I visited a contract assembler who solders short runs of surface-mount boards in a batch oven, one tray at a time. They want a benchtop conveyor reflow oven: pasted boards are laid on a belt at the left, soldered on the way, and taken off by hand at the right with the joints set. We expect to build 400 a year.

**Work**
- Boards up to 250 mm wide, parts up to 20 mm high, up to 2 kg on the belt at once.
- 80 boards an hour, each 100 mm long and laid 80 mm apart.
- The paste needs at least 3 minutes of heat in three stages (warm, soak, melt), each set separately up to 270 °C.
- Ready within 30 minutes of a cold start.
- If a setting is wrong, boards must be out of the heat within 45 seconds.

**Place**
- The bench is 700 mm high, 1600 mm long and 850 mm deep to the wall, and bears 120 kg. A lamp rail runs 850 mm above it. The oven stays inside these limits even when opened.
- The belt surface must be 900 to 965 mm above the floor.
- Supply: 380 V, three lines, neutral and earth, 5 kW at most. Some sites have only 220 V single-phase at 25 A.
- Extraction is by flexible 125 mm round duct.

**People**
- One person opens the tunnel for cleaning with no more than 120 N. It then stays open, with 300 mm clear at the front.
- Grips and controls stay below 60 °C.
- The belt may pull a trapped finger with no more than 100 N.
- The emergency stop halts everything. Any other stop, or opening the oven, cuts the heat but must not leave boards cooking inside.

It runs eight hours a day in flux vapour.

Our shop cuts, folds, welds and paints sheet metal. It has no press tools, and two fitters build each oven.

# The design

**What 80 boards an hour asks of the tunnel**

A 100 mm board and an 80 mm gap make a pitch of 180 mm. Eighty an hour is then 240 mm/min, and 3 minutes of heat need at least 720 mm. I take three stages of 295 mm, 885 mm in all, which gives 3.7 minutes. The housing round them is 960 long. With 205 mm ahead for laying boards on and 285 mm behind for cooling, the oven is 1450 long.

One long zone would be simpler, but it can't hold three temperatures. Partitions therefore divide the upper half into three.

**Splitting the oven at the belt**

The chamber parts at belt level: the lower half sits in the base and the upper half in a hinged hood. A closed tunnel with end doors would seal better, but nobody could wipe flux from 900 mm of its inside.

The chamber is 330 wide, with 25 mm of ceramic fibre board on each side. It stands in a pit 390 wide. Inner walls turn the remaining 65 mm on each side into box girders, so the base needs no frame. A frame of 30 x 30 x 2 tube along the edges would be 8.7 m long and add 15 kg (1.76 kg/m), and it would still need panels. The rear girder holds the chain, the power gear and the hood's springs.

The belt surface lies 219 above the bench.

**Air above, radiation below**

Infrared alone heats dark and shiny parts unevenly. Above the boards, an impeller in each zone drives air over a 900 W heater and through 165 holes of 5 mm. At an estimated 60 m³/h the jets leave at 5 m/s (0.0167 m³/s through 0.00324 m²). The air returns through gaps at the ends of each zone. The motors stand on the hood's top, with 57 mm of air between the roof board and the skin.

The same fans below would suit the boards, but the motor is 77 tall. Only 64 mm is left under the chamber, and the belt returns there. Two 800 W heaters therefore radiate through grids that are about 70% open. The heaters total 4300 W.

Each half carries a bare stainless liner, 0.8 thick. The upper one's fixing points, 433 from the middle, move 433 x 17e-6 x 280 = 2.1 mm between cold and 300 °C. Screwed tight, it would bow. Shoulder screws in slots let it slide, and a hollow glass-fibre seal, squeezed from 12 to 8, closes the joint between the halves.

**A belt that neither sags nor bites**

The wire mesh belt is 300 wide, which leaves 25 mm beside the widest board. Boards and top run weigh about 24 N. Hung over 1290 mm at 27 N of tension, the belt would sag 24 x 1290 / (8 x 27) = 143 mm. Three 6 mm rods lying on the lower grids carry it instead.

A 1300 rpm motor with a 120:1 gearbox turns the shaft at 10.8 rpm. Wheels of 12 teeth at 12.7 pitch then give 1650 mm/min, which takes a 100 mm board right through the 960 mm housing in 39 seconds.

The gearbox may deliver 8 N m, or 330 N at the wheels' 24.3 mm radius. That is too much for a finger. A friction hub set to 1.8 N m slips at 74 N.

The belt grows an estimated 5.5 mm when hot. A return roller floating on two springs takes this up, and jack screws set the rest.

**Opening in front of a wall**

Opened to 90 degrees, the duct stacks would swing so far back that the oven took 953 mm of depth. At 45 degrees it takes 732, and the hood's front edge stands 375 above the deck.

The shut hood weighs 99 N m about its hinges. Each gas spring pushes with about 600 N on a 45 mm arm, so two lift 54 N m. The hands supply (99 - 54) / 0.53 = 85 N. Springs that balanced the shut hood would need a latch, and about 100 N to pull the hood down again. With these, the hood's own weight keeps it shut. Open, they lift 49 N m against 37, and a hooking stay backs them up.

**Heat off, belt on**

The hood switch, an alarm relay and five thermal cut-outs open only the heaters' contactor. The off button does the same. A timer keeps belt and fans running for 30 minutes, so boards travel out. The mushroom button cuts heat, belt and fans together.

The belt has no switch of its own, which would stop it and leave the heat on. Nor can the knob stop it: the speed unit's lowest speed is set to 160 rpm at the motor. That is about 200 mm/min, or 4.4 minutes of heat. For cleaning, the timer stops the belt once the boards are out, and the main breaker then keeps it off.

A tripped breaker stops the belt with boards inside. The drive shaft therefore has a 6 mm hexagon socket in its front end, behind an 11 mm hole in the base's front. One turn moves the belt 153 mm, so seven clockwise turns take a 100 mm board right through the housing. The friction hub resists with 1.8 N m and the belt with about 0.9, which makes 34 N on a crank with an 80 mm arm. The crank's shank is 200 long, so that the arm turns in front of the console. It is to be packed with the oven, with a magnetic hook to hang it on the base; both are still missing from the parts list.

With the three lines bridged for 220 V, the neutral carries 20.7 A. The supply cable therefore has 4 mm² cores.

**What the shop makes and what it buys**

At 400 a year without press tools, nearly every housing part is laser-cut and folded. Inside bend radii equal the sheet thickness, and corners are relieved. Most painted sheet is DC01 steel, 1.2 thick, and 1.5 for the inner walls. The chamber's sheet is 304 stainless, masked where it is welded into a painted part. Even the impeller blades are folded up from a flat blank.

The belt wheels are moulded. Fourteen per oven make 5600 a year, enough for a mould. They are glass-filled PPS, cored out and ribbed, with draft; the bore is reamed afterwards.

Belt, chain, gearmotor, bearings, heaters, fan motors, gas springs and switchgear are bought.

**Building order**

1. Weld and coat the base, hood, cover and console.
2. Fit feet, gearmotor and exit roller, then the lower insulation, liner, heaters and grids.
3. Fit the floating roller, shafts, drip tray and rods; thread and splice the belt.
4. Fit the power gear and wire the open base.
5. Complete the hood separately, lower it onto its buffers and screw on the hinges. The gas springs go in with the hood propped at 49 degrees, where they are fully extended.
6. Plug in the console and close the panels. Test earth, stops and slip force, then record a profile.

**Check against the brief**

- Board size: met. The belt is 300 wide, with 27 clear under the curtains.
- Belt load: met. The rods are laid out for 30 N. In the middle of one 414 mm span that puts 30 x 414 / 4 / (3 x 21.2) = 49 N/mm² on the three, and 304 yields at about 110 at 300 °C.
- 80 boards an hour with 3 minutes of heat: met by calculation, 3.7 minutes. The solder profile is to be tested.
- Joints set at the exit: to be tested. Two 120 mm fans blow on the boards.
- 270 °C in each stage, and ready in 30 minutes: to be tested. Above the boards each stage is set by itself; below, the middle one shares two heaters. If the profile shows that it can't be held apart, the lower half needs a third zone.
- Clearing in 45 seconds: met, 39 at full belt speed.
- Bench: met. Length 1450; depth 660 shut and 732 open; height 563 shut and 744 open, over the stop button.
- Mass: met, 98 kg.
- Belt height: met, 919 above the floor.
- Supply: met, 4.5 kW, or 20.7 A on 220 V.
- Duct: met, two 124 mm spigots, 50 long.
- Opening: met by calculation, 85 N, or 95 with springs a tenth weak, and 375 clear. The ducts' drag comes on top and has to be measured.
- Grips and controls below 60 °C: to be tested. I estimate 55 °C at the stop button's contacts, behind a bright aluminium shield.
- Finger force: met at 74 N, if the hub is set correctly. Every oven is tested for it.
- Stops: met for the emergency stop, which halts everything, and for the off button, the hood switch and the heat trips, which leave the belt running. Missed after a tripped breaker, until the operator brings the boards out with seven turns of the crank: the buyer must say whether that will do, or the belt needs a backup supply. Missed for a belt that stalls: if the friction hub slips, the chain breaks or the motor fails, the heat stays on. A sensor must watch the teeth of the drive shaft's sprocket, of which one passes every 3 seconds at the lowest speed, and the controller must let the alarm relay go when none has passed for 10. This is not yet in the model, and holds up its release.
- Eight hours a day in flux vapour: to be tested.

Some weak spots remain to be settled. The tunnel's mouths stay open behind slit curtains; if fume escapes there in the trial, the flues' 25 mm throats must be widened. To shut the hood, a finger must hold the stay's tab forward for the first five degrees. The tab is a grip beside the hot chamber, and needs an insulating cap if it passes 60 °C. The deck under the fan motors may reach 83 to 94 °C, so the capacitors there are rated for 105; their own temperature is to be measured. A 100 mm board left at the exit tips as its middle passes the drive shaft, and drops into the open pit. A run-off plate between the drive wheels and the end wall must prevent this before release. A plain chain would need oil every week, behind a screwed panel. Mains clamps lie behind that panel too, so the chain is a maintenance-free one with oil-filled bushes; it costs more, and its life has to be tested.

design.py (build123d, millimetres) builds the pieces and their assembly, and ends with product, the parts list, where each made piece names the folder of its shop programs. Its other words: bodies: what moves as one, the first standing still; joins: how the copies of a body hold; joints: a tree, each at 0 in the pose drawn; stops: copies that meet at the end of a range; loops: pins that close a linkage; couples: gears, screws, belts and cables; followers: pushed along until they touch; springs: their two ends; order: each copy with the way it comes from, and how far; show: about six seconds of the product at work; along: threaded on before the wire is fixed; carries: the load of its use; yearly: how many are made in a year; spec: the ratings, loads, sizes and flows of such a product; drives: what moves each axis; tools: tool points with their payload; harnesses: wires and cables with their ends, holds and runs, cut to length. Part 1 of 6:

FILE: design.py
"""Benchtop conveyor reflow oven: three upper and two lower heating zones, a cooling canopy and a wire belt 300 wide."""

import math

from build123d import *


# Stock
SKIN = 1.2  # painted panels
FRAME = 1.5  # inner walls
THIN = 0.8  # liners and casing
PLATE, TAPPED_PLATE = 5, 6  # lugs, and plates that take M6
BAR, BAR_W = 10, 20  # flat bar for nut bars and take-up lugs
BOARD = 25  # insulation
CLEAR = {3: 3.4, 3.5: 4, 4: 4.5, 5: 5.5, 6: 6.6, 8: 8.4, 10: 11, 12: 13, 14: 14.5}  # clearance hole for each thread
CLINCH = {3: (4.2, 6.3, 1.5), 4: (5.4, 7.9, 2)}  # clinch nut: shank, body, height
WELD_NUTS = {4: (6, 9, 3.5), 6: (8, 11, 5), 10: (12.5, 17, 8), 12: (14.8, 19, 10)}  # DIN 929: hole for the pilot, across flats, height
SHOULDERS = {5: (7, 11, 2.7, 7), 6: (8, 13, 3.1, 9)}  # DIN 923: shoulder, head, its height, length of thread
PILOT = 2.6  # for tapping screws 3.5
COAT = 0.2  # the powder takes so much from a cut-out
DRAFT = 0.5  # degrees, on the moulded wheels
EDGE = 0.5  # chamfer on turned pieces

# Base; heights from its underside
BASE_L, BASE_W, BASE_H = 1450, 520, 205
BASE_Z = 40
PIT_W = 390
RIM = 12
WALL_FLANGE = 20
FOOT_XS, FOOT_Y, FOOT_D = (-555, 673), 228, 80
FOOT_PLATE = (40, 56)
FOOT_PAD = 3
FOOT_STUD_TOP = 65
SIDE_Y, PIT_Y = BASE_W / 2, PIT_W / 2
GIRDER_Y = PIT_Y + FRAME
FEET = [(x, y) for x in FOOT_XS for y in (-FOOT_Y, FOOT_Y)]

# Hood; x from the middle of the tunnel, heights from its lower edge
TUNNEL_X = -40
HOOD_L, HOOD_H, BEVEL = 960, 205, 65
HOOD_GAP = 3
BUFFER_D, BUFFER_STEM, BUFFERS = 12, 6, [(x, -248) for x in (-440, 440)]  # the shut hood rests on them
MOUTH_W, MOUTH_H = 266, 24
COVER_L, COVER_W, COVER_H, COVER_CHAMFER = 760, 200, 60, 25
COVER_FLANGE, COVER_TAB = 18, 20
COVER_FIX_XS = (-300, -100, 100, 300)
COVER_SCREWS = [(x, COVER_W / 2 + COVER_FLANGE - 7) for x in COVER_FIX_XS]
STACK_D, STACK_H = 124, 50  # EN 1506 spigot for a duct of 125, before its powder
COLLAR_D, COLLAR_H = 63.5, 12  # tube round the flue, which makes the stack's floor a gutter of 100 ml
PULL_X, PULL_Z = 298, 40
PULL, PULL_MOUTH = (110, 45), (72, 20)
PULL_CUT = (84 + COAT, 32 + COAT)
STOP_X, STOP_UP = 412, 52  # the mushroom, along the hood and up its bevel
BUTTON_HOLE = 22.3 + COAT  # IEC 60947-5-1
CONTACT_LEVEL = -35  # where wires enter a button's contact block
SHIELD_L, SHIELD_W, SHIELD_H, SHIELD_FOOT = 80, 88, 49, 20  # round the mushroom's contact block
SHIELD_Y = BEVEL / math.sqrt(2) - STOP_UP
SHIELD_STUDS = [(side * (SHIELD_L + SHIELD_FOOT) / 2, SHIELD_Y) for side in (-1, 1)]
BEAM_W, BEAM_H, BEAM_WALL = 20, 30, 1.2  # they carry the liner, and keep the hood from twisting

# Cooling canopy; x up its slope
CANOPY_L, CANOPY_W, CANOPY_TILT = 137, 250, 20
CANOPY_Z, CANOPY_ROOT, CANOPY_TIP = 83, 55, 39
CANOPY_FLANGE = 16
CANOPY_STUDS = [(side * (CANOPY_W / 2 + 9), CANOPY_Z - drop) for side in (-1, 1) for drop in (16, 46)]
RIB_W, RIB_T, RIB_L, RIB_Y = 20, 4, 166, 148  # flat bar inside the hood's end, beside the canopy's studs
COOL_FAN, BAY_FAN, FAN_T = 120, 80, 25
FAN_HOLES = {COOL_FAN: 105, BAY_FAN: 71.5}
COOL_FANS = [(72, -61), (72, 61)]
FAN_POLES = [(-34, 12), (-26, 12)]  # tabs on the frame's side
GUARD_WIRE, LOCK_WASHER_T = 1.6, 0.8
BAFFLE_W, BAFFLE_X, BAFFLE_H = 244, 8, 52
BAFFLE_FLANGE, BAFFLE_SCALLOP = 20, 103  # the flange turns a little cooling air onto the fans' leads
LEAD_COVER_DROP, LEAD_COVER_REACH, LEAD_COVER_LAP = 19, 23, 12
BAFFLE_Z = -SKIN - FAN_T - LOCK_WASHER_T - GUARD_WIRE

# Hot tunnel
ZONE = 295
ZONE_XS = (-ZONE, 0, ZONE)
FLUE_XS = (-ZONE / 2, ZONE / 2)
FLUE_D, FLUE_WALL, FLUE_L, FLUE_THROAT = 50, 1, 160, 25
FLUE_CAP, FLUE_CAP_SKIRT = 67, 12
LAGGING_BORE, LAGGING_WALL, LAGGING_L = 48, 6, 130  # stretched over the flue; it fills the cover's collar
LINER_L, LINER_W, LINER_FLANGE = 936, 330, 28
LINER_Y = LINER_W / 2
UPPER_H, LOWER_H = 122, 109
CASING_L = 944
LOWER_LAG_L = CASING_L - 4 * THIN
SILL_X = 478  # the lower chamber runs out through the casing, and ends beyond the curtains
SILL_UNDER, SILL_BESIDE, SILL_AHEAD = 1.5, 3, 4  # the air round it
POST_D, POST_Y, POST_THREAD, POST_HOLE = 12, 80, 12, 15
POSTS = [(x, y) for x in (-400, 400) for y in (-POST_Y, POST_Y)]
HANGERS = [(x, y) for x in (-433, 433) for y in (-POST_Y, POST_Y)]
GROWTH, GROWTH_SLOT = 2.5, 8.4  # each end of a liner grows 2.1 from 20 to 300 C
LINER_SHOULDER, LINER_WASHER_T = 3, 1  # shoulder screws leave the liners free to slide
LINER_PLAY = LINER_SHOULDER - LINER_WASHER_T - THIN
HANGER_L = HOOD_H - SKIN - BEAM_H - UPPER_H - LINER_PLAY
UPPER_BOX_L, UPPER_BOX_H, UPPER_BOX_Z, UPPER_BOX_FLANGE = 260, 81, 17, 15
LOWER_BOX_L, LOWER_BOX_H, LOWER_BOX_X, LOWER_BOX_FLANGE = 414, 79, 233, 25
LOWER_BOX_WINDOW = (290, 286)
AIR_PLATE_W, AIR_HOLE, AIR_PITCH = 326, 5, 20
GRID_SLOT, GRID_PITCH, GRID_SLOTS = 10, 13, 31  # the lower plates are 70% open under the belt
UPPER_PLATE_SCREWS = [(side * (UPPER_BOX_L / 2 - 8), y) for side in (-1, 1) for y in (-130, 130)]
LOWER_PLATE_SCREWS = [(side * (LOWER_BOX_L / 2 + 11), y) for side in (-1, 1) for y in (-156, 156)]  # beside the belt
INLET_D = 84
IMPELLER_D, IMPELLER_Z, BLADES, BLADE_L, BLADE_H = 150, 72, 8, 32, 22
HUB_D, HUB_L, HUB_SPIGOT, HUB_SPIGOT_L = 22, 18, 14, 3
FAN_SHAFT_D, FAN_MOTOR_D, FAN_MOTOR_HOLES, FAN_MOTOR_FLANGE, FAN_MOTOR_LEADS = 8, 84, 80, 3, 16
SLEEVE_D, SLEEVE_BORE, SLEEVE_L = 20, 15, BOARD + 5  # the bore leaves the liner room to grow
HEATER_D, HEATER_REACH, HEATER_LEGS, GLAND_D = 8.5, 290, 6, 14
UPPER_PITCH, UPPER_HEATER_Z = 40, 37
LOWER_PITCH, LOWER_HEATER_Z = 70, 50
REST_Y, REST_FOOT = -50, 14
LAG_SCREW_Z = 85
SIDE_LAG_SCREWS, END_LAG_SCREWS = [(x, LAG_SCREW_Z) for x in (-400, 0, 400)], [(y, LAG_SCREW_Z) for y in (-120, 120)]
LOWER_LAG_SCREWS, LOWER_END_SCREWS = [(x, LOWER_H / 2) for x in (-300, 0, 300)], [(y, LOWER_BOX_H / 2) for y in (-100, 100)]
SEAL_BULB, SEAL_WALL, SEAL_GAP = 12, 1.5, 8  # squeezed 4; the weldments' error and the liners' hot bow change the gap by 1.5
SEAL_TAIL, SEAL_TAIL_T, SEAL_STRIP_T = 10, 1, 0.5
SEAL_RIVETS = [(132 * (k - 3.5), -SEAL_TAIL / 2) for k in range(8)]  # from the edge of the liner's flange
RIVET_D, RIVET_HOLE, RIVET_HEAD = 2, 2.1, (3.5, 1.2)  # DIN 660
ROOF_CHAMFER = 12  # the roof board's front edge clears the stop shield, and still lies 27 from the liner
SIDE_LAG_Z = 2.5  # the upper side boards clear the rivets
SIDE_LAG_L = HOOD_L - 2 * SKIN - 2  # and run on to the hood's ends
CURTAIN_W, CURTAIN_T, CURTAIN_DROP, CURTAIN_FINGERS = 324, 0.5, 2, 12  # 27 clear over the belt
CLAMP_H, CLAMP_T, CLAMP_YS = 12, 2, (-100, 0, 100)
CLAMP_Z, CURTAIN_TOP = MOUTH_H + CLAMP_H / 2, MOUTH_H + CLAMP_H
CURTAIN_WASHER_T = 0.6  # DIN 6796, drawn flat
MOUTH_PAD_T, MOUTH_FRAME_L, MOUTH_PLAY = 4, 20, 0.3
MOUTH_X = HOOD_L / 2 - SKIN - MOUTH_PAD_T - CURTAIN_T  # the mouth frame's flange
MOUTH_ROOF = UPPER_BOX_Z - THIN - MOUTH_PLAY

# Ports in the liners' rear walls as (x, z)
UPPER_PORTS = {"heater": [(x + side * 2.5 * UPPER_PITCH, UPPER_HEATER_Z) for x in ZONE_XS for side in (-1, 1)],
               "cut-out": [(x - 70, 75) for x in ZONE_XS], "earth": [(0, 45)]}
LOWER_PORTS = {"heater": [(zone * LOWER_BOX_X + side * 2.5 * LOWER_PITCH, LOWER_HEATER_Z) for zone in (-1, 1) for side in (-1, 1)],
               "probe": [(zone * (LOWER_BOX_X - 70), 70) for zone in (-1, 1)],  # close under the grid, where it sees what the board's underside sees
               "cut-out": [(zone * (LOWER_BOX_X - 120), 66) for zone in (-1, 1)], "earth": [(225, 40)]}
PORT_HOLES = {"heater": CLEAR[GLAND_D], "probe": CLEAR[8], "cut-out": CLEAR[4], "earth": CLEAR[4]}
PORT_WINDOWS = {"heater": 32, "probe": 22, "cut-out": 24, "earth": 24}
AIR_PROBE_Z, AIR_PROBE_L, AIR_PROBE_EARS = 9, 70, [(-10, 0), (10, 0)]
AIR_PROBES = [(x + 4 * AIR_PITCH, AIR_PROBE_Z) for x in ZONE_XS]  # in a row of jets under the plate, which screens them from the heater
AIR_PROBE_SCREWS = [(x + dx, z) for x, z in AIR_PROBES for dx, _ in AIR_PROBE_EARS]
EARTH_POST_L = 40

# Under the lower chamber
LOWER_Z = BASE_H + HOOD_GAP - SEAL_GAP - LOWER_H
CASING_Z = LOWER_Z - BOARD - THIN
TUBE_W, TUBE_H, TUBE_WALL = 40, 25, 1.2
TUBE_Z = CASING_Z - TUBE_H / 2
TUBE_XS = [TUNNEL_X + k * ZONE for k in (-1.5, -0.5, 0.5, 1.5)]
HEAT_BREAK, HEAT_BREAKS = (245, 172), [(TUNNEL_X + x, 100) for x in ZONE_XS]
WIRE_WAYS = [(x, TUBE_Z) for x in TUBE_XS[2:]]  # the tubes behind the console carry mains and signals apart

# Conveyor
SHAFT_X, SHAFT_Z, SHAFT_D = 645, 154, 20
SHAFT_END, SHAFT_CHAMFER, SHAFT_FLAT_L, SHAFT_FLAT = 192, 1, 312, 1
CRANK_KEY, CRANK_PILOT, CRANK_DEPTH, CRANK_HOLE = 6, 6.2, 8, CLEAR[10]  # socket in the drive shaft's front end, and the holes before it, too narrow for a finger
BELT_W, BELT_PITCH, BELT_WIRE, BELT_SPACES = 300, 12.7, 1.4, 7
SPACE = BELT_W / BELT_SPACES
WHEEL_D, WHEEL_W, WHEEL_HUB_D, WHEEL_HUB_L = 51, 24, 40, 12
WHEEL_TEETH, WHEEL_R, WHEEL_GAP = 12, 24.3, 4
WHEEL_BORE, WHEEL_WALL, WHEEL_RIB, WHEEL_RIBS = 20.1, 3, 2, 12
WHEEL_BOSS, WHEEL_POCKET_R = 10, 1.4  # the set screw's boss, and the pockets' corners
WHEEL_SCREW_Z = WHEEL_W / 2 + WHEEL_HUB_L - WHEEL_BOSS / 2
WHEEL_YS = [(k - (BELT_SPACES - 1) / 2) * SPACE for k in range(BELT_SPACES)]
BELT_Z = SHAFT_Z + WHEEL_R
BEARING_L, BEARING_W, BEARING_BOLTS, BEARING_FLANGE = 113, 60, 90, 12  # UCFL204
BEARING_RING_D, GRUB_Z, GRUB_ANGLES = 28.2, 28.5, (-150, -30)
TAKE_UP = 10  # each way
TAKE_UP_X, TAKE_UP_OFF, TAKE_UP_SCREW = -SHAFT_X + BEARING_L / 2 + TAKE_UP + 1, 9, 40
NUT_BAR_L, HAND_HOLE, HAND_HOLE_DROP = 114, (124, 44), 65
ROLLER_X, ROLLER_D, ROLLER_L = 590, 30, 320
AXLE_D, AXLE_FLATS, AXLE_Y = 10, 8, 184
ROLLER_Z = SKIN + FRAME + BOARD + AXLE_FLATS / 2
ROLLER_FLOAT, ROLLER_LIFT = 11, 12  # the entry roller floats on springs, and sinks 6 as the belt grows 5.5 at full heat
GUIDE_L, GUIDE_THREAD, GUIDE_NUT, GUIDE_WASHER = 60, 10, 2.7, 1  # the M5 screws that it slides on
SPRING_WIRE, SPRING_D, SPRING_COILS, SPRING_FREE = 0.7, 8, 16, 52  # 9 N each: belt tension 27 N cold and 21 hot
SPRING_L = GUIDE_L - GUIDE_THREAD - ROLLER_FLOAT - AXLE_FLATS - 2 * GUIDE_WASHER
GUIDE_SLEEVE_D, GUIDE_SLEEVE_WALL, GUIDE_SLEEVE_L = 10, 0.8, SPRING_L - ROLLER_LIFT
ROLLER_AXES = [(ROLLER_X, ROLLER_Z), (-ROLLER_X, ROLLER_Z + ROLLER_FLOAT)]
ROD_D, ROD_END_X, ROD_NOSE_R, ROD_NOSE_ANGLE, ROD_NOSE = 6, 510, 60, 32, 24
ROD_YS = (-2 * SPACE, 0, 2 * SPACE)
ROD_Z = BELT_Z - BELT_WIRE / 2 - ROD_D / 2
ROD_LEG, ROD_BEND = 50, 12
ANCHOR_L, ANCHOR_LEG, ANCHOR_Z, ANCHOR_REACH = 220, 30, 138, 18
ROD_X = TUNNEL_X - CASING_L / 2 - ANCHOR_REACH
INFEED_W, INFEED_FLAT, INFEED_RAMP, INFEED_SLOPE, INFEED_STEP = 320, 32, 50, 30, 12
WEAR_L, WEAR_W, WEAR_RAMP, WEAR_X, WEAR_SCREW_XS = 240, 12, 20, 200, (-80, 80)
WEAR_STRIPS = [(x, y) for x in (-WEAR_X, WEAR_X) for y in ROD_YS[::2]]
WEAR_SCREWS = [(x + dx, y) for x, y in WEAR_STRIPS for dx in WEAR_SCREW_XS]
TRAY, TRAY_LIP, TRAY_X, TRAY_Z = (146, 382), 8, 507, 112  # it slides from under the sill and lifts out past the bearings
LEDGE_L, LEDGE_W, LEDGE_H, LEDGE_REACH, LEDGE_SCREW_XS = 126, 26, 14, 17, (-50, 50)
TRAY_SCREWS = [(x, side * (PIT_Y - LEDGE_REACH)) for side in (-1, 1) for x in LEDGE_SCREW_XS]

# Belt drive in the rear girder: ISO 606 chain 06B-1, DIN 6885 keys
CHAIN_PITCH, CHAIN_ROLLER, CHAIN_LINKS, SPROCKET_TEETH = 9.525, 6.35, 46, 15
CHAIN_Y, CHAIN_ANGLE = 222, 30
CHAIN_SPAN = (CHAIN_LINKS - SPROCKET_TEETH) / 2 * CHAIN_PITCH
SPROCKET_R = CHAIN_PITCH / 2 / math.sin(math.pi / SPROCKET_TEETH)
SPROCKET_HUB_D, SPROCKET_SCREW_Z = 34, 10
SPROCKET_T, SPROCKET_HUB_L = 5.3, 17
SLIP_HUB_D, SLIP_BUSH_D = 30, 21
KEY_L, KEY_Y = 16, CHAIN_Y - 7
KEYS = {20: (6, 3.5), 10: (3, 1.8)}  # by shaft: width, depth in the shaft
DRIVE_END = CHAIN_Y + 5
MOTOR_X = SHAFT_X - CHAIN_SPAN * math.cos(math.radians(CHAIN_ANGLE))
MOTOR_Z = SHAFT_Z - CHAIN_SPAN * math.sin(math.radians(CHAIN_ANGLE))
MOTOR_FRAME, MOTOR_OFFSET, MOTOR_PCD, MOTOR_SHAFT_D, GEARHEAD_L = 80, 15, 94, 10, 50.5
MOTOR_BOLTS = [(MOTOR_PCD / 2 * math.cos(math.radians(a)), MOTOR_PCD / 2 * math.sin(math.radians(a)) - MOTOR_OFFSET) for a in (45, 135, 225, 315)]
MOTOR_PLATE, MOTOR_WINDOW, MOTOR_SLIDE = (144, 80), (92, 84), 4  # the gearmotor draws out backward through the wall and the drive panel
MOTOR_LEADS = (-MOTOR_OFFSET, 112)
MOTOR_PLATE_BOLTS = [(x, z - MOTOR_OFFSET) for x in (-58, 58) for z in (-28, 28)]
MOTOR_RPM, REDUCTION = 1300, 120
GUARD, GUARD_LIP, GUARD_POST_L, GUARD_POSTS = (208, 64), 25, 42, [(0, 0), (35, 0)]

# Hinges, gas springs and stay
HINGE_XS = (-300, 300)
HINGE_L, HINGE_LEAF, HINGE_T, KNUCKLE_D, HINGE_PIN = 80, 38, 3, 14, 8
HINGE_HOLE_XS, HINGE_HOLE_OFF, HINGE_PLATE_H = (-25, 25), 26, 32
HINGE_Y, HINGE_Z = SIDE_Y + KNUCKLE_D / 2, BASE_H + HOOD_GAP / 2
HINGE_PLATE_Y = SIDE_Y - SKIN - TAPPED_PLATE
HOOD_OPEN = 45
STRUT_Y, STRUT_LOW, STRUT_HIGH = 222, 20, -25  # clear of the hot wall; the upper pin hangs below the hinge, so its arm is least with the hood shut
STRUT_L, STRUT_TUBE_END, STRUT_GUIDE = 205, 122, 110  # from the tube's eye; the stay stops the hood 3 short of the stroke's end
STRUT_EYE, STRUT_PIN_D, STRUT_COLLAR = 10, 8, 6
STRUT_SLIP = 14  # an eye moves so far to leave its pin
PIN_SHANK, PIN_GROOVE_Z, PIN_NOSE = 14, STRUT_COLLAR + STRUT_EYE + 0.4, 3
PIN_GROOVE_D, PIN_GROOVE_W = 6, 0.8  # DIN 6799
STRUT_WINDOW, STRUT_WINDOWS = (54, 36), [(TUNNEL_X + x - 1, STRUT_Y - 2) for x in HINGE_XS]
LUG_OFF, LUG_EDGE, LUG_Y, LUG_PLAY = STRUT_EYE / 2 + 0.2 + STRUT_COLLAR, 11, 207, 0.4
STAY_PLATE, STAY_PLATE_T, STAY_EDGE = (PIT_Y - LINER_Y - SILL_BESIDE, 48), 8, 9
STAY_Y, STAY_LOW, STAY_HIGH = PIT_Y - STAY_PLATE[0] + STAY_EDGE, BASE_H - SKIN - STAY_EDGE, BASE_H + HOOD_GAP + SKIN + STAY_EDGE  # its two screws, with the hood shut
STAY_W, STAY_T, STAY_NOTCH, STAY_DROP, STAY_PLAY = 22, 2.5, 8, 4, 0.4
STAY_SHOULDER, STAY_SPACER = 8, 4
STAY_EAR, STAY_TAB = 24, (28, 45)  # the finger tab: behind the slot, its width and how far it stands out
STAY_OPEN = (Vector(STAY_Y - HINGE_Y, STAY_HIGH - HINGE_Z).rotate(Axis.Z, -HOOD_OPEN) - Vector(STAY_Y - HINGE_Y, STAY_LOW - HINGE_Z)).length

# Service openings and power gear
BAYS = [(-532, 276), (-40, 490), (507, 384)]  # middle and length: mains, relays, drive
BAY_Z, BAY_H, BAY_LAP = 102, 168, 14
HATCH_L, HATCH_H, HATCH_Z, HATCH_TONGUE = 850, 100, 68, (104, 54)
HATCH_SCREWS = [(x, HATCH_Z + side * (HATCH_H + BAY_LAP) / 2) for x in (-410, -140, 140, 410) for side in (-1, 1)]
VENT_L, VENT_W, VENT_PITCH = 30, 4, 12
MAINS_GLAND, MAINS_GLAND_D, MAINS_CABLE_D = (-700, 165), 25, 16
RAIL_X, RAIL_Z, RAIL_L, RAIL_H = -532, 96, 270, 7.5  # EN 60715, 35 x 7.5
RAIL_SCREW_XS = (-100, 100)
TERMINAL_W, TERMINAL_H, MODULE_W, MODULE_H, END_STOP_W = 6.2, 47.7, 18, 85, 8
CLAMP_LEVEL, COIL_LEVEL = 20, 34  # where wires enter, above the rail
TERMINAL_SCREWS = [(0, -10), (0, 10)]
INLET_TERMINALS = ("PE", "N", "L1", "L2", "L3")
SWITCHED, LIVES, RETURNS = ("ON1", "ON2"), ("H1", "H3", "H4", "C", "E", "S4"), ("N1", "N2", "N3", "N4", "N5")
FIELD_TERMINALS = (*SWITCHED, *LIVES, "PE1", "PE2", *RETURNS)
BRIDGED = SWITCHED, RETURNS
BREAKER_X = -65
CONTROL_BREAKER_X, CONTACTOR_X, TIMER_X = (BREAKER_X + k * MODULE_W for k in (2, 3.5, 5))
TERMINAL_XS = {**{name: BREAKER_X - 1.5 * MODULE_W - (len(INLET_TERMINALS) - k - 0.5) * TERMINAL_W for k, name in enumerate(INLET_TERMINALS)},
               **{name: TIMER_X + MODULE_W / 2 + (k + 0.5) * TERMINAL_W for k, name in enumerate(FIELD_TERMINALS)}}
TERMINAL_KINDS = {name: {"P": "Earth terminal", "N": "Neutral terminal"}.get(name[0], "Mains terminal") for name in TERMINAL_XS}
END_STOP_XS = (TERMINAL_XS["PE"] - (TERMINAL_W + END_STOP_W) / 2, TERMINAL_XS["N5"] + (TERMINAL_W + END_STOP_W) / 2)
SINK_X, SINK_Z, SINK_L, SINK_W, SINK_H, SINK_SEAT, SINK_FOOT = -50, 76, 260, 70, 25, 6, 3
SINK_SCREWS = [(x, side * (SINK_W / 2 + 7)) for x in (-110, 110) for side in (-1, 1)]
ALARM_X, ALARM_Z, ALARM_CASE, ALARM_SCREW_XS, ALARM_LEVEL = 345, 75, (26, 50), (-19, 19), 12
ALARM_POLES = (-5, 5)
GIRDER_NUTS = [(SINK_X + x, SINK_Z + z) for x, z in SINK_SCREWS] + [(RAIL_X + x, RAIL_Z) for x in RAIL_SCREW_XS] + [(ALARM_X + x, ALARM_Z) for x in ALARM_SCREW_XS]
RELAY_XS, RELAY_HOLES = (-100, -50, 0, 50, 100), 47.6
RELAY_SCREWS = [(x, side * RELAY_HOLES / 2) for x in RELAY_XS for side in (-1, 1)]
BAY_FAN_AT = (-195, -25)
SMALL_BUSH, LARGE_BUSH, HOOD_BUSH = 19 + COAT, 30 + COAT, 38 + COAT
GROMMET_HOLE, GROMMET_NECK, GROMMET_BORE, GROMMET_D, GROMMET_LIP = 16.2, 16, 12, 20, 2
LOOP_XS, LOOP_DS = (-430, TUBE_XS[3] - TUNNEL_X), (12, 7)  # where mains and probe cables cross the hinge, and their bundles
DECK_BUSHES, SOLE_BUSHES = [(x, 234) for x in LOOP_XS], [(x, 229) for x in LOOP_XS]
LOOP_CLIP_Z, CLIP_BAND, CLIP_LINER, CLIP_REACH = 172, 0.8, 1.5, 7.5
COVER_BUSH, CANOPY_BUSH, MOTOR_BUSH, SWITCH_BUSH = (215, 45), (105, 53), (440, TUBE_Z), (TUBE_XS[2], 125)
CAPACITORS, HOOD_TERMINALS = [(-215, -45), (-80, -45), (215, -45)], (82, 20)
PORCELAIN_BARS, PORCELAIN_PAIR = {"ON": -19, "N": 19}, (-6, 6)
PORCELAIN_POLES = {f"{net}{k}": x + dx for net, x in PORCELAIN_BARS.items() for k, dx in enumerate(PORCELAIN_PAIR, 1)}
PORCELAIN_W, PORCELAIN_H, PORCELAIN_LEVEL = 22, 18, 7
SADDLE_H, LUG_T, EARTH_NUT_H = 4, 0.8, 3.2
BASE_EARTH, HOOD_EARTH, PANEL_EARTH = (-695, 224), (125, 40), (-135, 50)
INTERLOCK, INTERLOCK_CUT = (TUBE_XS[2], -236), (24 + COAT, 14 + COAT)

# Console; on its face, x from the middle and y from the upper edge
CONSOLE_X, CONSOLE_L, CONSOLE_H, CONSOLE_OUT, CONSOLE_FOOT, CONSOLE_SLOPE = 309, 520, 195, 110, 70, 35
NOSE_Z = CONSOLE_H - CONSOLE_OUT * math.tan(math.radians(CONSOLE_SLOPE))
ROCKER_ROW, MIDDLE_ROW, BUTTON_ROW = -55, -69, -89
ZONE_ROCKERS = [(-103 + 18 * k, ROCKER_ROW) for k in range(5)]
KNOB, START_BUTTON, OFF_BUTTON = [(x, BUTTON_ROW) for x in (-161, -99, -45)]
ROCKER_CUT, ROCKER_TILT = (6.8 + COAT, 19.2 + COAT), 11
KNOB_TURN, TICKS, TICK_R, TICK, TICK_DEPTH = 300, 11, 19.5, (4, 0.6), 0.3
TICK_ANGLES = [90 + KNOB_TURN * (0.5 - k / (TICKS - 1)) for k in range(TICKS)]
DISPLAY, DISPLAY_WINDOW = (56, MIDDLE_ROW), (76, 38)
KEY_PAD = [(178 + x, MIDDLE_ROW + y) for x, y in ((-30, 0), (0, 23), (30, 0), (0, -23), (0, 0))]
KEY_D = 12
DISPLAY_POSTS = [(DISPLAY[0] + x, MIDDLE_ROW + y) for x in (-44, 44) for y in (-32.5, 32.5)]
DISPLAY_POST_L, PCB_POST_L, PCB_T = 8, 20, 1.6
PCB_X, PCB_L, PCB_W = 113, 240, 88
PCB_HOLES = [(x, y) for x in (-114, -46, 22, 114) for y in (-38, 38)]
HEADER, HEADER_PINS, HEADER_PITCH, HEADER_PIN = (-8, 32.5), 20, 2.54, 0.64  # the display plugs into the controller
SOCKET_H, CONTACT_W, CONTACT_H = 7.1, 1.3, 6
SOCKETS = {"J1": (-100, 30), "J2": (-13, 30), "J3": (-66, 30), "J4": (-111, 0)}  # on the controller: 12 V, probes, relays, rockers
CHEEK_FLANGE, CHEEK_SCREW, CHEEK_SCREW_ZS = 42, 32, (35, 88)
CONSOLE_SCREWS = [(CONSOLE_X + side * (CONSOLE_L / 2 - CHEEK_SCREW), z) for side in (-1, 1) for z in CHEEK_SCREW_ZS]
APRON, APRON_WINDOW = (504, 114), (476, 88)
APRON_SCREWS = [(x, y) for x in (-244, 0, 244) for y in (-51, 51)]
GEAR_X, GEAR_Z, GEAR_PLATE, GEAR_WINDOW = 255, 60, (240, 92), (216, 56)
GEAR_SCREWS = [(x, z) for x in (-112, 112) for z in (-37, 37)]
SUPPLY_X, SUPPLY_HOLES, SPEED_UNIT_X, SPEED_UNIT_HOLES = -60, 55, 52, 92
CONSOLE_VENTS = [(x, -CONSOLE_FOOT / 2) for x in (-8, 160)]
GEAR_EARTHS, CONSOLE_EARTH = [(-45, -36), (98, -36)], (-200, -45)
SUPPLY_POLES = {name: (32, 7.62 * k) for k, name in enumerate(("L", "N", "PE", "-V", "+V"), -2)}
SPEED_UNIT_POLES = {name: (9 * k, 22) for k, name in enumerate(("L", "N", "U1", "U2", "Z2", "T1", "T2"), -3)}

# The board being soldered
WORK_L, WORK_W, WORK_X = 100, 160, -580

# Turns that point a piece's z axis that way
DOWN, FRONT, REAR, RIGHT = Rot(180, 0, 0), Rot(90, 0, 0), Rot(-90, 0, 0), Rot(0, 90, 0)
HALF_TURN = Rot(0, 0, 180)
BOTH_ENDS = (HALF_TURN, Rot(0, 0, 0))

# Slanted faces, in the coordinates of the hood and of the console
STOP_SEAT = Pos(STOP_X, -SIDE_Y, HOOD_H - BEVEL) * Rot(45, 0, 0) * Pos(0, STOP_UP, 0)
CONSOLE_FACE = Pos(0, 0, CONSOLE_H) * Rot(CONSOLE_SLOPE, 0, 0)
CONSOLE_FRONT = Pos(0, -(CONSOLE_OUT + CONSOLE_FOOT) / 2, NOSE_Z / 2) * Rot(90 + math.degrees(math.atan2(CONSOLE_OUT - CONSOLE_FOOT, NOSE_Z)), 0, 0)


# ---------------------------------------------------------------- Features

def at_x(x):
    return Plane.YZ.offset(x)


def at_y(y):
    return Plane.XZ.offset(-y)


def at_z(z):
    return Plane.XY.offset(z)


def shifted(points, dx, dy=0):
    return [(x + dx, y + dy) for x, y in points]


def square(pitch, centre=(0, 0)):
    return [(centre[0] + x * pitch / 2, centre[1] + y * pitch / 2) for x in (-1, 1) for y in (-1, 1)]


def inset(points, t):
    """The line that runs t to the left of the given one."""
    line = [Vector(p) for p in points]
    lefts = [(b - a).normalized().rotate(Axis.Z, 90) for a, b in zip(line, line[1:])]
    return [p + (m + n) * (t / (1 + m.dot(n))) for p, m, n in zip(line, [lefts[0], *lefts], [*lefts, lefts[-1]])]


def fold(plane, points, t, length):
    """Folded sheet, centred on the plane. The points run along one face with the metal to their left; bends have an inside radius of t."""
    line, other = [Vector(p) for p in points], inset(points, t)
    with BuildSketch() as profile:
        Polygon(*line, *reversed(other), align=None)
        for k in range(1, len(line) - 1):
            turns_left = (line[k] - line[k - 1]).cross(line[k + 1] - line[k]).Z > 0
            outside, inside = (line[k], other[k]) if turns_left else (other[k], line[k])
            fillet(profile.vertices().sort_by_distance(inside)[0], t)
            fillet(profile.vertices().sort_by_distance(outside)[0], 2 * t)
    extrude(plane.offset(-length / 2) * profile.sketch, length, dir=plane.z_dir)


def pan(size, lip, t):
    """A floor on z = 0 with its four edges folded up; the corners are relieved."""
    for plane, across, along in ((Plane.XZ, *size), (Plane.YZ, *size[::-1])):
        fold(plane, [(-across / 2, lip), (-across / 2, 0), (across / 2, 0), (across / 2, lip)], t, along - 6 * t)


def prism(plane, points, amount, radius=0, mode=Mode.ADD):
    with BuildSketch(plane) as outline:
        Polygon(*points, align=None)
        if radius:
            fillet(outline.vertices(), radius)
    extrude(outline.sketch, amount, dir=plane.z_dir, mode=mode)


def pad(size, z0, z1, radius=0, points=((0, 0),), plane=Plane.XY, mode=Mode.ADD):
    """Rectangles on the plane, extruded from z0 to z1."""
    with BuildSketch(plane.offset(z0)) as outline:
        with Locations(*points):
            if radius:
                RectangleRounded(*size, radius)
            else:
                Rectangle(*size)
    extrude(outline.sketch, z1 - z0, dir=plane.z_dir, mode=mode)


def boss(d, z0, z1, points=((0, 0),), plane=Plane.XY, mode=Mode.ADD):
    """Circles on the plane, extruded from z0 to z1."""
    with BuildSketch(plane.offset(z0)) as outline:
        with Locations(*points):
            Circle(d / 2)
    extrude(outline.sketch, z1 - z0, dir=plane.z_dir, mode=mode)


def hexagon(across_flats, z0, z1, points=((0, 0),), mode=Mode.ADD):
    with BuildSketch(at_z(z0)) as outline:
        with Locations(*points):
            RegularPolygon(across_flats / 2, 6, major_radius=False)
    extrude(outline.sketch, z1 - z0, mode=mode)


def turned(points, mode=Mode.ADD):
    """The half section (r, z), revolved about z."""
    with BuildSketch(Plane.XZ) as half:
        Polygon(*points, align=None)
    revolve(half.sketch, Axis.Z, mode=mode)


def bore(d, z0, z1, points=((0, 0),)):
    boss(d, z0, z1, points, mode=Mode.SUBTRACT)


def pierce(plane, points, d, depth=PLATE):
    boss(d, -depth, depth, points, plane, Mode.SUBTRACT)


def window(plane, points, size, radius=0, depth=PLATE):
    pad(size, -depth, depth, radius, points, plane, Mode.SUBTRACT)


def slots(plane, points, length, width, rotation=0):
    with BuildSketch(plane) as outline:
        with Locations(*points):
            SlotOverall(length, width, rotation=rotation)
    extrude(outline.sketch, PLATE, both=True, mode=Mode.SUBTRACT)


def growth_slots(plane, screws, dx=0):
    """Cold, each screw stands at the outer end of its slot."""
    slots(plane, [(x - math.copysign(GROWTH / 2, x) + dx, y) for x, y in screws], GROWTH_SLOT + GROWTH, GROWTH_SLOT)


def vents(plane, centres, count):
    slots(plane, [(x + (k - (count - 1) / 2) * VENT_PITCH, y) for x, y in centres for k in range(count)], VENT_L, VENT_W, 90)


def ring_slots(plane, centres, d, hub_d):
    """Too narrow for a finger."""
    with BuildSketch(plane) as rings:
        with Locations(*centres):
            for radius in range(d // 2 - 4, hub_d // 2, -8):
                Circle(radius)
                Circle(radius - 5.5, mode=Mode.SUBTRACT)
            Rectangle(d, 4, rotation=45, mode=Mode.SUBTRACT)
            Rectangle(d, 4, rotation=-45, mode=Mode.SUBTRACT)
    extrude(rings.sketch, PLATE, both=True, mode=Mode.SUBTRACT)


def grille(centre, fan):
    """Ring slots over a fan, and the holes of its four studs."""
    ring_slots(Plane.XY, [centre], fan, 32)
    pierce(Plane.XY, square(FAN_HOLES[fan], centre), 4)


def ports(plane, groups, sizes, dx=0, dz=0, depth=PLATE):
    for kind, points in groups.items():
        pierce(plane, shifted(points, dx, dz), sizes[kind], depth)


def bay_screws(length):
    return [(x * (length / 2 - 8), side * (BAY_H + BAY_LAP) / 2) for x in (-1, 0, 1) for side in (-1, 1)]


def hinge_holes(z):
    return [(x + dx, z) for x in HINGE_XS for dx in HINGE_HOLE_XS]


def bearing_bolts(x):
    return [(x + side * BEARING_BOLTS / 2, SHAFT_Z) for side in (-1, 1)]


# ---------------------------------------------------------------- Base

def make_trough():
    deck = PIT_Y + 2 * FRAME
    with BuildPart() as trough:
        fold(Plane.YZ, [(-deck, BASE_H), (-SIDE_Y, BASE_H), (-SIDE_Y, 0), (SIDE_Y, 0), (SIDE_Y, BASE_H), (deck, BASE_H)], SKIN, BASE_L - 2 * SKIN)
        # floor
        pierce(Plane.XY, FEET, CLEAR[12])
        pierce(Plane.XY, WEAR_SCREWS, CLEAR[3.5])
        pierce(Plane.XY, [BASE_EARTH], 4)
        # decks, under the hood
        window(at_z(BASE_H), STRUT_WINDOWS, STRUT_WINDOW, 4)
        pierce(at_z(BASE_H), shifted(BUFFERS, TUNNEL_X), BUFFER_STEM + COAT)
        pierce(at_z(BASE_H), shifted(DECK_BUSHES, TUNNEL_X), LARGE_BUSH)
        window(at_z(BASE_H), [INTERLOCK], INTERLOCK_CUT)
        # rear wall
        for x, length in BAYS:
            window(at_y(SIDE_Y), [(x, BAY_Z)], (length, BAY_H), 6)
            pierce(at_y(SIDE_Y), shifted(bay_screws(length), x, BAY_Z), CLINCH[4][0])
        pierce(at_y(SIDE_Y), shifted(hinge_holes(HINGE_Z - HINGE_HOLE_OFF), TUNNEL_X), CLEAR[6])
        pierce(at_y(SIDE_Y), [MAINS_GLAND], MAINS_GLAND_D + 0.2 + COAT)
        # front wall, behind the console
        window(at_y(-SIDE_Y), [(GEAR_X, GEAR_Z)], GEAR_WINDOW, 6)
        pierce(at_y(-SIDE_Y), CONSOLE_SCREWS + shifted(GEAR_SCREWS, GEAR_X, GEAR_Z), CLINCH[4][0])
        pierce(at_y(-SIDE_Y), WIRE_WAYS, LARGE_BUSH)
        pierce(at_y(-SIDE_Y), [MOTOR_BUSH, SWITCH_BUSH], SMALL_BUSH)
        pierce(at_y(-SIDE_Y), [(SHAFT_X, SHAFT_Z)], CRANK_HOLE)  # beside the console
    return trough.part


def make_end_wall():
    with BuildPart() as wall:
        pad((BASE_W, BASE_H), -SKIN, 0, 2 * SKIN, [(0, BASE_H / 2)], Plane.YZ)
        window(Plane.YZ, [(0, BASE_H)], (PIT_W, 6 * SKIN))  # bend reliefs
        fold(Plane.XZ, [(0, BASE_H - RIM), (0, BASE_H), (-RIM, BASE_H)], SKIN, PIT_W - 2 * SKIN)
    return wall.part


def inner_wall(side):
    """What both walls of the pit have: the Z section, the bearing seats and the wire ways."""
    top = BASE_H - SKIN - FRAME
    line = [(PIT_Y - WALL_FLANGE, SKIN), (GIRDER_Y, SKIN), (GIRDER_Y, top), (PIT_Y + WALL_FLANGE, top)]
    face = at_y(side * PIT_Y)
    fold(Plane.YZ, [(side * y, z) for y, z in line][::side], FRAME, BASE_L - 2 * SKIN)
    pierce(face, bearing_bolts(SHAFT_X), WELD_NUTS[10][0])
    slots(face, bearing_bolts(-SHAFT_X), CLEAR[10] + 2 * TAKE_UP, CLEAR[10])
    pierce(face, WIRE_WAYS, SMALL_BUSH)


def make_front_inner_wall():
    with BuildPart() as wall:
        inner_wall(-1)
        window(at_y(-PIT_Y), [(-SHAFT_X, SHAFT_Z - HAND_HOLE_DROP)], HAND_HOLE, 6)  # hand hole for the nut bar
        pierce(at_y(-PIT_Y), [MOTOR_BUSH], SMALL_BUSH)
        pierce(at_y(-PIT_Y), [(SHAFT_X, SHAFT_Z)], CRANK_HOLE)
        window(at_y(-PIT_Y), HEAT_BREAKS, HEAT_BREAK, 12)  # so that less heat is led to the front deck
    return wall.part


def make_rear_inner_wall():
    face = at_y(PIT_Y)
    with BuildPart() as wall:
        inner_wall(1)
        # drive, heaters, power gear and gas springs
        pierce(face, [(SHAFT_X, SHAFT_Z)], SHAFT_D + 16)
        window(face, [(MOTOR_X, MOTOR_Z - MOTOR_OFFSET)], MOTOR_WINDOW, 6)
        pierce(face, shifted(MOTOR_PLATE_BOLTS, MOTOR_X, MOTOR_Z), WELD_NUTS[6][0])
        ports(face, LOWER_PORTS, PORT_WINDOWS, TUNNEL_X, LOWER_Z)
        pierce(face, GIRDER_NUTS, CLINCH[4][0])
        window(at_z(BASE_H), STRUT_WINDOWS, STRUT_WINDOW, 4)
    return wall.part


def make_cross_tube():
    with BuildPart() as tube:
        pad((TUBE_W, TUBE_H), -PIT_Y, PIT_Y, 2 * TUBE_WALL, plane=Plane.XZ)
        window(Plane.XZ, [(0, 0)], (TUBE_W - 2 * TUBE_WALL, TUBE_H - 2 * TUBE_WALL), TUBE_WALL, PIT_Y)
    return tube.part


def make_chamber_casing():
    end, height, mouth = CASING_L / 2, BASE_H - SKIN - CASING_Z, LOWER_Z + LOWER_BOX_H - SILL_UNDER - CASING_Z
    with BuildPart() as casing:
        fold(Plane.XZ, [(-end, height), (-end, 0), (end, 0), (end, height)], THIN, PIT_W)
        window(Plane.YZ, [(0, height)], (LINER_W + 2 * SILL_BESIDE, 2 * (height - mouth)), 3, CASING_L)  # the tunnel's mouths
        pierce(at_x(-end), [(STAY_Y, STAY_LOW - CASING_Z)], CLEAR[8])  # clears the stay's screw
    return casing.part


def make_foot_plate():
    with BuildPart() as plate:
        pad(FOOT_PLATE, 0, PLATE, 4)
        pierce(Plane.XY, [(0, 0)], WELD_NUTS[12][0])
    return plate.part


def make_hinge_plate():
    with BuildPart() as plate:
        pad((HINGE_L, HINGE_PLATE_H), 0, TAPPED_PLATE, 3)
        bore(6, 0, TAPPED_PLATE, [(x, 0) for x in HINGE_HOLE_XS])  # tapped M6
    return plate.part


def make_base_strut_lug():
    """Its strap ties the spring's foot to the hinge plate."""
    wall, floor = GIRDER_Y - STRUT_Y, SKIN - STRUT_LOW
    plate, hinge = HINGE_PLATE_Y - STRUT_Y, HINGE_Z - HINGE_HOLE_OFF - STRUT_LOW
    head = [(plate, hinge - LUG_EDGE), (plate, hinge + LUG_EDGE), (plate - 8, hinge + LUG_EDGE)]
    with BuildPart() as lug:
        prism(Plane.YZ, [(wall, floor), (LUG_EDGE, floor), (LUG_EDGE, 65), *head, (-LUG_EDGE, 20), (wall, 20)], -PLATE)
        pierce(Plane.YZ, [(0, 0)], CLEAR[STRUT_PIN_D])
    return lug.part


def make_hood_strut_lug():
    """Its ear hangs through the sole and the deck. Its post reaches the hood's top, so that spring and hinge don't twist the rail under the hatch; the looms pass behind it."""
    front, back, pin = LUG_Y - LUG_EDGE, LUG_Y + LUG_EDGE, [(STRUT_Y, STRUT_HIGH)]
    ridge, top, _ = inset(HOOD_PROFILE, SKIN)[2]
    ear = [(STRUT_Y - LUG_EDGE, SKIN), (STRUT_Y - LUG_EDGE, STRUT_HIGH), (STRUT_Y + LUG_EDGE, STRUT_HIGH), (STRUT_Y + LUG_EDGE, SKIN)]
    foot = [(HINGE_PLATE_Y, SKIN), (HINGE_PLATE_Y, 38), (STRUT_Y + LUG_EDGE, 38), (back, 74)]
    head = [(back, 122), (ridge + 7, 172), (ridge + 7, top - 7), (ridge, top), (ridge - 42, top), (ridge - 42, top - 4), (front, 152), (front, 74)]
    with BuildPart() as lug:
        prism(Plane.YZ, ear + foot + head, -PLATE)
        boss(2 * LUG_EDGE, -PLATE, 0, pin, Plane.YZ)
        chamfer(lug.edges().filter_by(Axis.X).sort_by_distance((0, ridge, top))[0], SKIN)  # clears the skin's bend
        pierce(Plane.YZ, pin, CLEAR[STRUT_PIN_D])
    return lug.part


def make_strut_pin():
    r, root, tip = STRUT_PIN_D / 2, PIN_GROOVE_D / 2, PIN_GROOVE_Z + PIN_NOSE
    groove = [(r, PIN_GROOVE_Z), (root, PIN_GROOVE_Z), (root, PIN_GROOVE_Z + PIN_GROOVE_W), (r, PIN_GROOVE_Z + PIN_GROOVE_W)]
    with BuildPart() as pin:
        turned([(0, -PIN_SHANK), (r - 2 * EDGE, -PIN_SHANK), (r, 2 * EDGE - PIN_SHANK), *groove, (r, tip - EDGE), (r - EDGE, tip), (0, tip)])  # the shank is threaded M8
        hexagon(HEXAGONS[STRUT_PIN_D], 0, STRUT_COLLAR)
    return pin.part


def make_stay_plate():
    with BuildPart() as plate:
        pad(STAY_PLATE, -STAY_PLATE_T, 0, 2, [tuple(side / 2 - STAY_EDGE for side in STAY_PLATE)])
        bore(6, -STAY_PLATE_T, 0)  # tapped M6
    return plate.part


def make_hood_stay():
    """Stands on its lower screw, along y; the slot's end stops the hood. As the hood sinks from there, the stay's weight swings its hook under the upper screw.
    To shut the hood, a finger holds the tab forward for the first five degrees; the tab stands clear of the hood's end."""
    shut, slot = STAY_HIGH - STAY_LOW, SHOULDERS[6][0] + STAY_PLAY
    end = STAY_OPEN - STAY_PLAY / 2
    with BuildPart() as stay:
        with BuildSketch():
            for width, start, radius, mode in ((STAY_W, 0, STAY_T, Mode.ADD), (slot, shut - HOOD_GAP, EDGE, Mode.SUBTRACT)):
                with Locations((0, (start + end) / 2)):
                    SlotCenterToCenter(end - start, width, rotation=90, mode=mode)
                with Locations((STAY_NOTCH / 2, end)):
                    SlotCenterToCenter(STAY_NOTCH, width, mode=mode)
                with Locations((STAY_NOTCH, end - STAY_DROP / 2)):
                    SlotCenterToCenter(STAY_DROP, width, rotation=90, mode=mode)
                fillet(vertices().sort_by_distance((width / 2, end - STAY_DROP - width / 2))[0], radius)
            Circle(slot / 2, mode=Mode.SUBTRACT)
        extrude(amount=STAY_T)
        fold(at_y(end - STAY_TAB[0] / 2), [(-STAY_EAR, STAY_TAB[1]), (-STAY_EAR, 0), (-slot, 0)], STAY_T, STAY_TAB[0])
        fillet(stay.edges().filter_by(Axis.X).group_by(Axis.Z)[-1], 6)
    return stay.part


def pillar(foot, head):
    """Round bar from z = foot, where it is welded, to z = head, where it is tapped M5."""
    r, way = POST_D / 2, math.copysign(1, foot - head)
    hole = [(0, POST_HOLE + 1.3), (2.1, POST_HOLE), (2.1, POST_THREAD), (2.5, POST_THREAD), (2.5, 0), (r - EDGE, 0), (r, EDGE)]
    turned([(x, head + way * depth) for x, depth in hole] + [(r, foot), (0, foot)])


def make_post():  # carries the lower liner, a roller's axle or a cable clip
    with BuildPart() as post:
        pillar(0, BOARD)
    return post.part


def make_guard_post():
    with BuildPart() as post:
        pillar(0, GUARD_POST_L)
    return post.part


def make_take_up_lug():
    with BuildPart() as lug:
        pad((BAR_W, 2 * TAKE_UP_OFF), 0, BAR)
        bore(6, 0, BAR)  # tapped M6
    return lug.part


def make_rod_anchor():
    with BuildPart() as anchor:
        fold(Plane.XZ, [(0, -ANCHOR_LEG), (0, 0), (-ANCHOR_LEG, 0)], FRAME, ANCHOR_L)
        pierce(Plane.XY, [(-ANCHOR_REACH, y) for y in ROD_YS], CLEAR[ROD_D])
    return anchor.part


def make_infeed_plate():
    """Leads up under the belt to the level of the sill's lip, so that a fingertip in the mesh is lifted out; it steps down under the sill to the casing."""
    edge = CASING_L / 2 - SILL_X - SILL_AHEAD
    toe = Vector(-INFEED_FLAT, 0) + Vector(-INFEED_RAMP, 0).rotate(Axis.Z, INFEED_SLOPE)
    with BuildPart() as plate:
        fold(Plane.XZ, [(0, -INFEED_STEP), (edge, -INFEED_STEP), (edge, 0), (-INFEED_FLAT, 0), (toe.X, toe.Y)], THIN, INFEED_W)
        slots(Plane.XY, [(0, y) for y in ROD_YS], 2 * ANCHOR_REACH + CLEAR[ROD_D], CLEAR[ROD_D])
    return plate.part


def bay_panel(length):
    """A rear cover, with its inner face on z = 0."""
    pad((length + 16, BAY_H + 2 * BAY_LAP), -SKIN, 0, 4)
    pierce(Plane.XY, bay_screws(length), CLEAR[4])


def make_mains_panel():
    x, length = BAYS[0]
    with BuildPart() as panel:
        bay_panel(length)
        window(Plane.XY, [(RAIL_X + BREAKER_X + 2 * MODULE_W - x, RAIL_Z - BAY_Z)], (7 * MODULE_W + 2, 47))  # DIN 43880 fronts
        vents(Plane.XY, [(0, 55)], 16)
    return panel.part


def make_relay_panel():
    with BuildPart() as panel:
        bay_panel(BAYS[1][1])
        grille(BAY_FAN_AT, BAY_FAN)
        pierce(Plane.XY, [PANEL_EARTH], 4)
        vents(Plane.XY, [(180, -35), (180, 10), (180, 55)], 9)
    return panel.part

def make_drive_panel():
    with BuildPart() as panel:
        bay_panel(BAYS[2][1])
        vents(Plane.XY, [(-120, -35), (-120, 55)], 9)
    return panel.part


# ---------------------------------------------------------------- Conveyor

def belt_shaft(rear_end):
    """Along z, which points to the front; the flat for the wheels' set screws faces +x."""
    boss(SHAFT_D, -rear_end, SHAFT_END)  # ground bar h7, unplated, so that it slides through the bearing inserts
    chamfer(edges().filter_by(GeomType.CIRCLE), SHAFT_CHAMFER)
    window(at_x(SHAFT_D / 2), [(0, 0)], (SHAFT_D, SHAFT_FLAT_L), depth=SHAFT_FLAT)


def keyway(d, z):
    width, depth = KEYS[d]
    with BuildSketch(at_x(d / 2)) as outline:
        with Locations((0, z)):
            SlotOverall(KEY_L, width, rotation=90)
    extrude(outline.sketch, -depth, mode=Mode.SUBTRACT)


def make_drive_shaft():
    with BuildPart() as shaft:
        belt_shaft(DRIVE_END)
        keyway(SHAFT_D, -KEY_Y)
        bore(CRANK_PILOT, SHAFT_END - CRANK_DEPTH - 4, SHAFT_END)
        hexagon(CRANK_KEY, SHAFT_END - CRANK_DEPTH, SHAFT_END, mode=Mode.SUBTRACT)  # broached, for the hand crank
    return shaft.part


def make_idler_shaft():
    with BuildPart() as shaft:
        belt_shaft(SHAFT_END)
    return shaft.part


def wheel_pocket(outside, depth):
    """The room between two ribs, with draft and round corners."""
    with BuildPart() as pocket:
        with BuildSketch() as sector:
            Circle(outside)
            Circle(SHAFT_D / 2 + WHEEL_WALL, mode=Mode.SUBTRACT)
            flanks = [Vector(WHEEL_D, 0).rotate(Axis.Z, side * 180 / WHEEL_RIBS) for side in (1, -1)]
            Polygon(*inset([flanks[0], (0, 0), flanks[1]], WHEEL_RIB / 2), align=None, mode=Mode.INTERSECT)
            fillet(sector.vertices(), WHEEL_POCKET_R)
        extrude(amount=depth, taper=DRAFT)
        fillet(pocket.edges().group_by(Axis.Z)[-1], WHEEL_WALL / 3)
    return pocket.part


def make_belt_wheel(machined=True):
    root, back, front = WHEEL_R - 0.8, -WHEEL_W / 2, WHEEL_W / 2 + WHEEL_HUB_L
    rim, hub = WHEEL_R - WHEEL_WALL, WHEEL_HUB_D / 2 - WHEEL_WALL
    with BuildPart() as wheel:
        with BuildSketch(at_z(back)):
            Circle(WHEEL_D / 2)
            with PolarLocations(root + WHEEL_GAP, WHEEL_TEETH):
                SlotOverall(2 * WHEEL_GAP, WHEEL_GAP, mode=Mode.SUBTRACT)  # the belt's wires lie in these
        extrude(amount=WHEEL_W, taper=DRAFT)
        with BuildSketch(at_z(-back)):
            Circle(WHEEL_HUB_D / 2)
        extrude(amount=WHEEL_HUB_L, taper=2 * DRAFT)
        fillet(wheel.edges().group_by(Axis.Z)[2].sort_by(SortBy.LENGTH)[-1], WHEEL_WALL / 3)
        # cored out from the back and ribbed; the first pocket ends under the set screw
        pockets = [Pos(0, 0, back) * Rot(0, 0, 360 * k / WHEEL_RIBS) for k in range(WHEEL_RIBS)]
        for places, outside, top in ((pockets, rim, -back - WHEEL_WALL), (pockets[:1], hub, WHEEL_SCREW_Z - WHEEL_BOSS / 2), (pockets[1:], hub, front - WHEEL_WALL)):
            pocket = wheel_pocket(outside, top - back)
            with Locations(*places):
                add(pocket, mode=Mode.SUBTRACT)
        if machined:
            bore(WHEEL_BORE, back, front)
            boss(5, 0, WHEEL_D, [(0, WHEEL_SCREW_Z)], Plane.YZ, Mode.SUBTRACT)  # tapped M5
    return wheel.part


def make_nut_bar():  # slides behind the take-up slots
    with BuildPart() as bar:
        pad((NUT_BAR_L, BAR_W), 0, BAR)
        bore(10, 0, BAR, [(-BEARING_BOLTS / 2, 0), (BEARING_BOLTS / 2, 0)])  # tapped M10
    return bar.part


def make_motor_plate():
    with BuildPart() as plate:
        pad(MOTOR_PLATE, 0, TAPPED_PLATE, 5, [(0, -MOTOR_OFFSET)])
        bore(35, 0, TAPPED_PLATE)
        bore(5, 0, TAPPED_PLATE, MOTOR_BOLTS)  # tapped M5
        slots(at_z(TAPPED_PLATE / 2), MOTOR_PLATE_BOLTS, CLEAR[6] + 2 * MOTOR_SLIDE, CLEAR[6])  # to tension the chain
    return plate.part


def make_support_rod():
    """Lies in the sills' notches with its leg in the anchor's hole, and lifts out with the slackened belt."""
    with BuildPart() as rod:
        with BuildLine(Plane.XZ):
            Line((0, -ROD_LEG), (0, -ROD_BEND))
            RadiusArc((0, -ROD_BEND), (ROD_BEND, 0), ROD_BEND)
            crest = Vector(ROD_END_X - ROD_X, 0)
            nose = crest - Vector(0, ROD_NOSE_R) + Vector(0, ROD_NOSE_R).rotate(Axis.Z, -ROD_NOSE_ANGLE)
            tip = nose + Vector(ROD_NOSE, 0).rotate(Axis.Z, -ROD_NOSE_ANGLE)
            Line((ROD_BEND, 0), (crest.X, 0))
            RadiusArc((crest.X, 0), (nose.X, nose.Y), ROD_NOSE_R)
            Line((nose.X, nose.Y), (tip.X, tip.Y))
        with BuildSketch(at_z(-ROD_LEG)):
            Circle(ROD_D / 2)
        sweep()
    return rod.part


def make_guide_sleeve():  # stands round the spring, and stops the roller before the coils close
    with BuildPart() as sleeve:
        boss(GUIDE_SLEEVE_D, 0, GUIDE_SLEEVE_L)
        bore(GUIDE_SLEEVE_D - 2 * GUIDE_SLEEVE_WALL, 0, GUIDE_SLEEVE_L)
    return sleeve.part


def make_roller_spring():
    with BuildPart() as spring:
        boss(SPRING_D, 0, SPRING_L)
        bore(SPRING_D - 2 * SPRING_WIRE, 0, SPRING_L)
    return spring.part


def make_wear_strip():  # under the slack run
    half = [(WEAR_L / 2, 0), (WEAR_L / 2, WEAR_W / 2), (WEAR_L / 2 - WEAR_RAMP, WEAR_W)]  # a ramp at each end
    with BuildPart() as strip:
        prism(at_y(WEAR_W / 2), half + [(-x, z) for x, z in half[::-1]], WEAR_W)
        bore(PILOT, 0, WEAR_W, [(x, 0) for x in WEAR_SCREW_XS])
    return strip.part
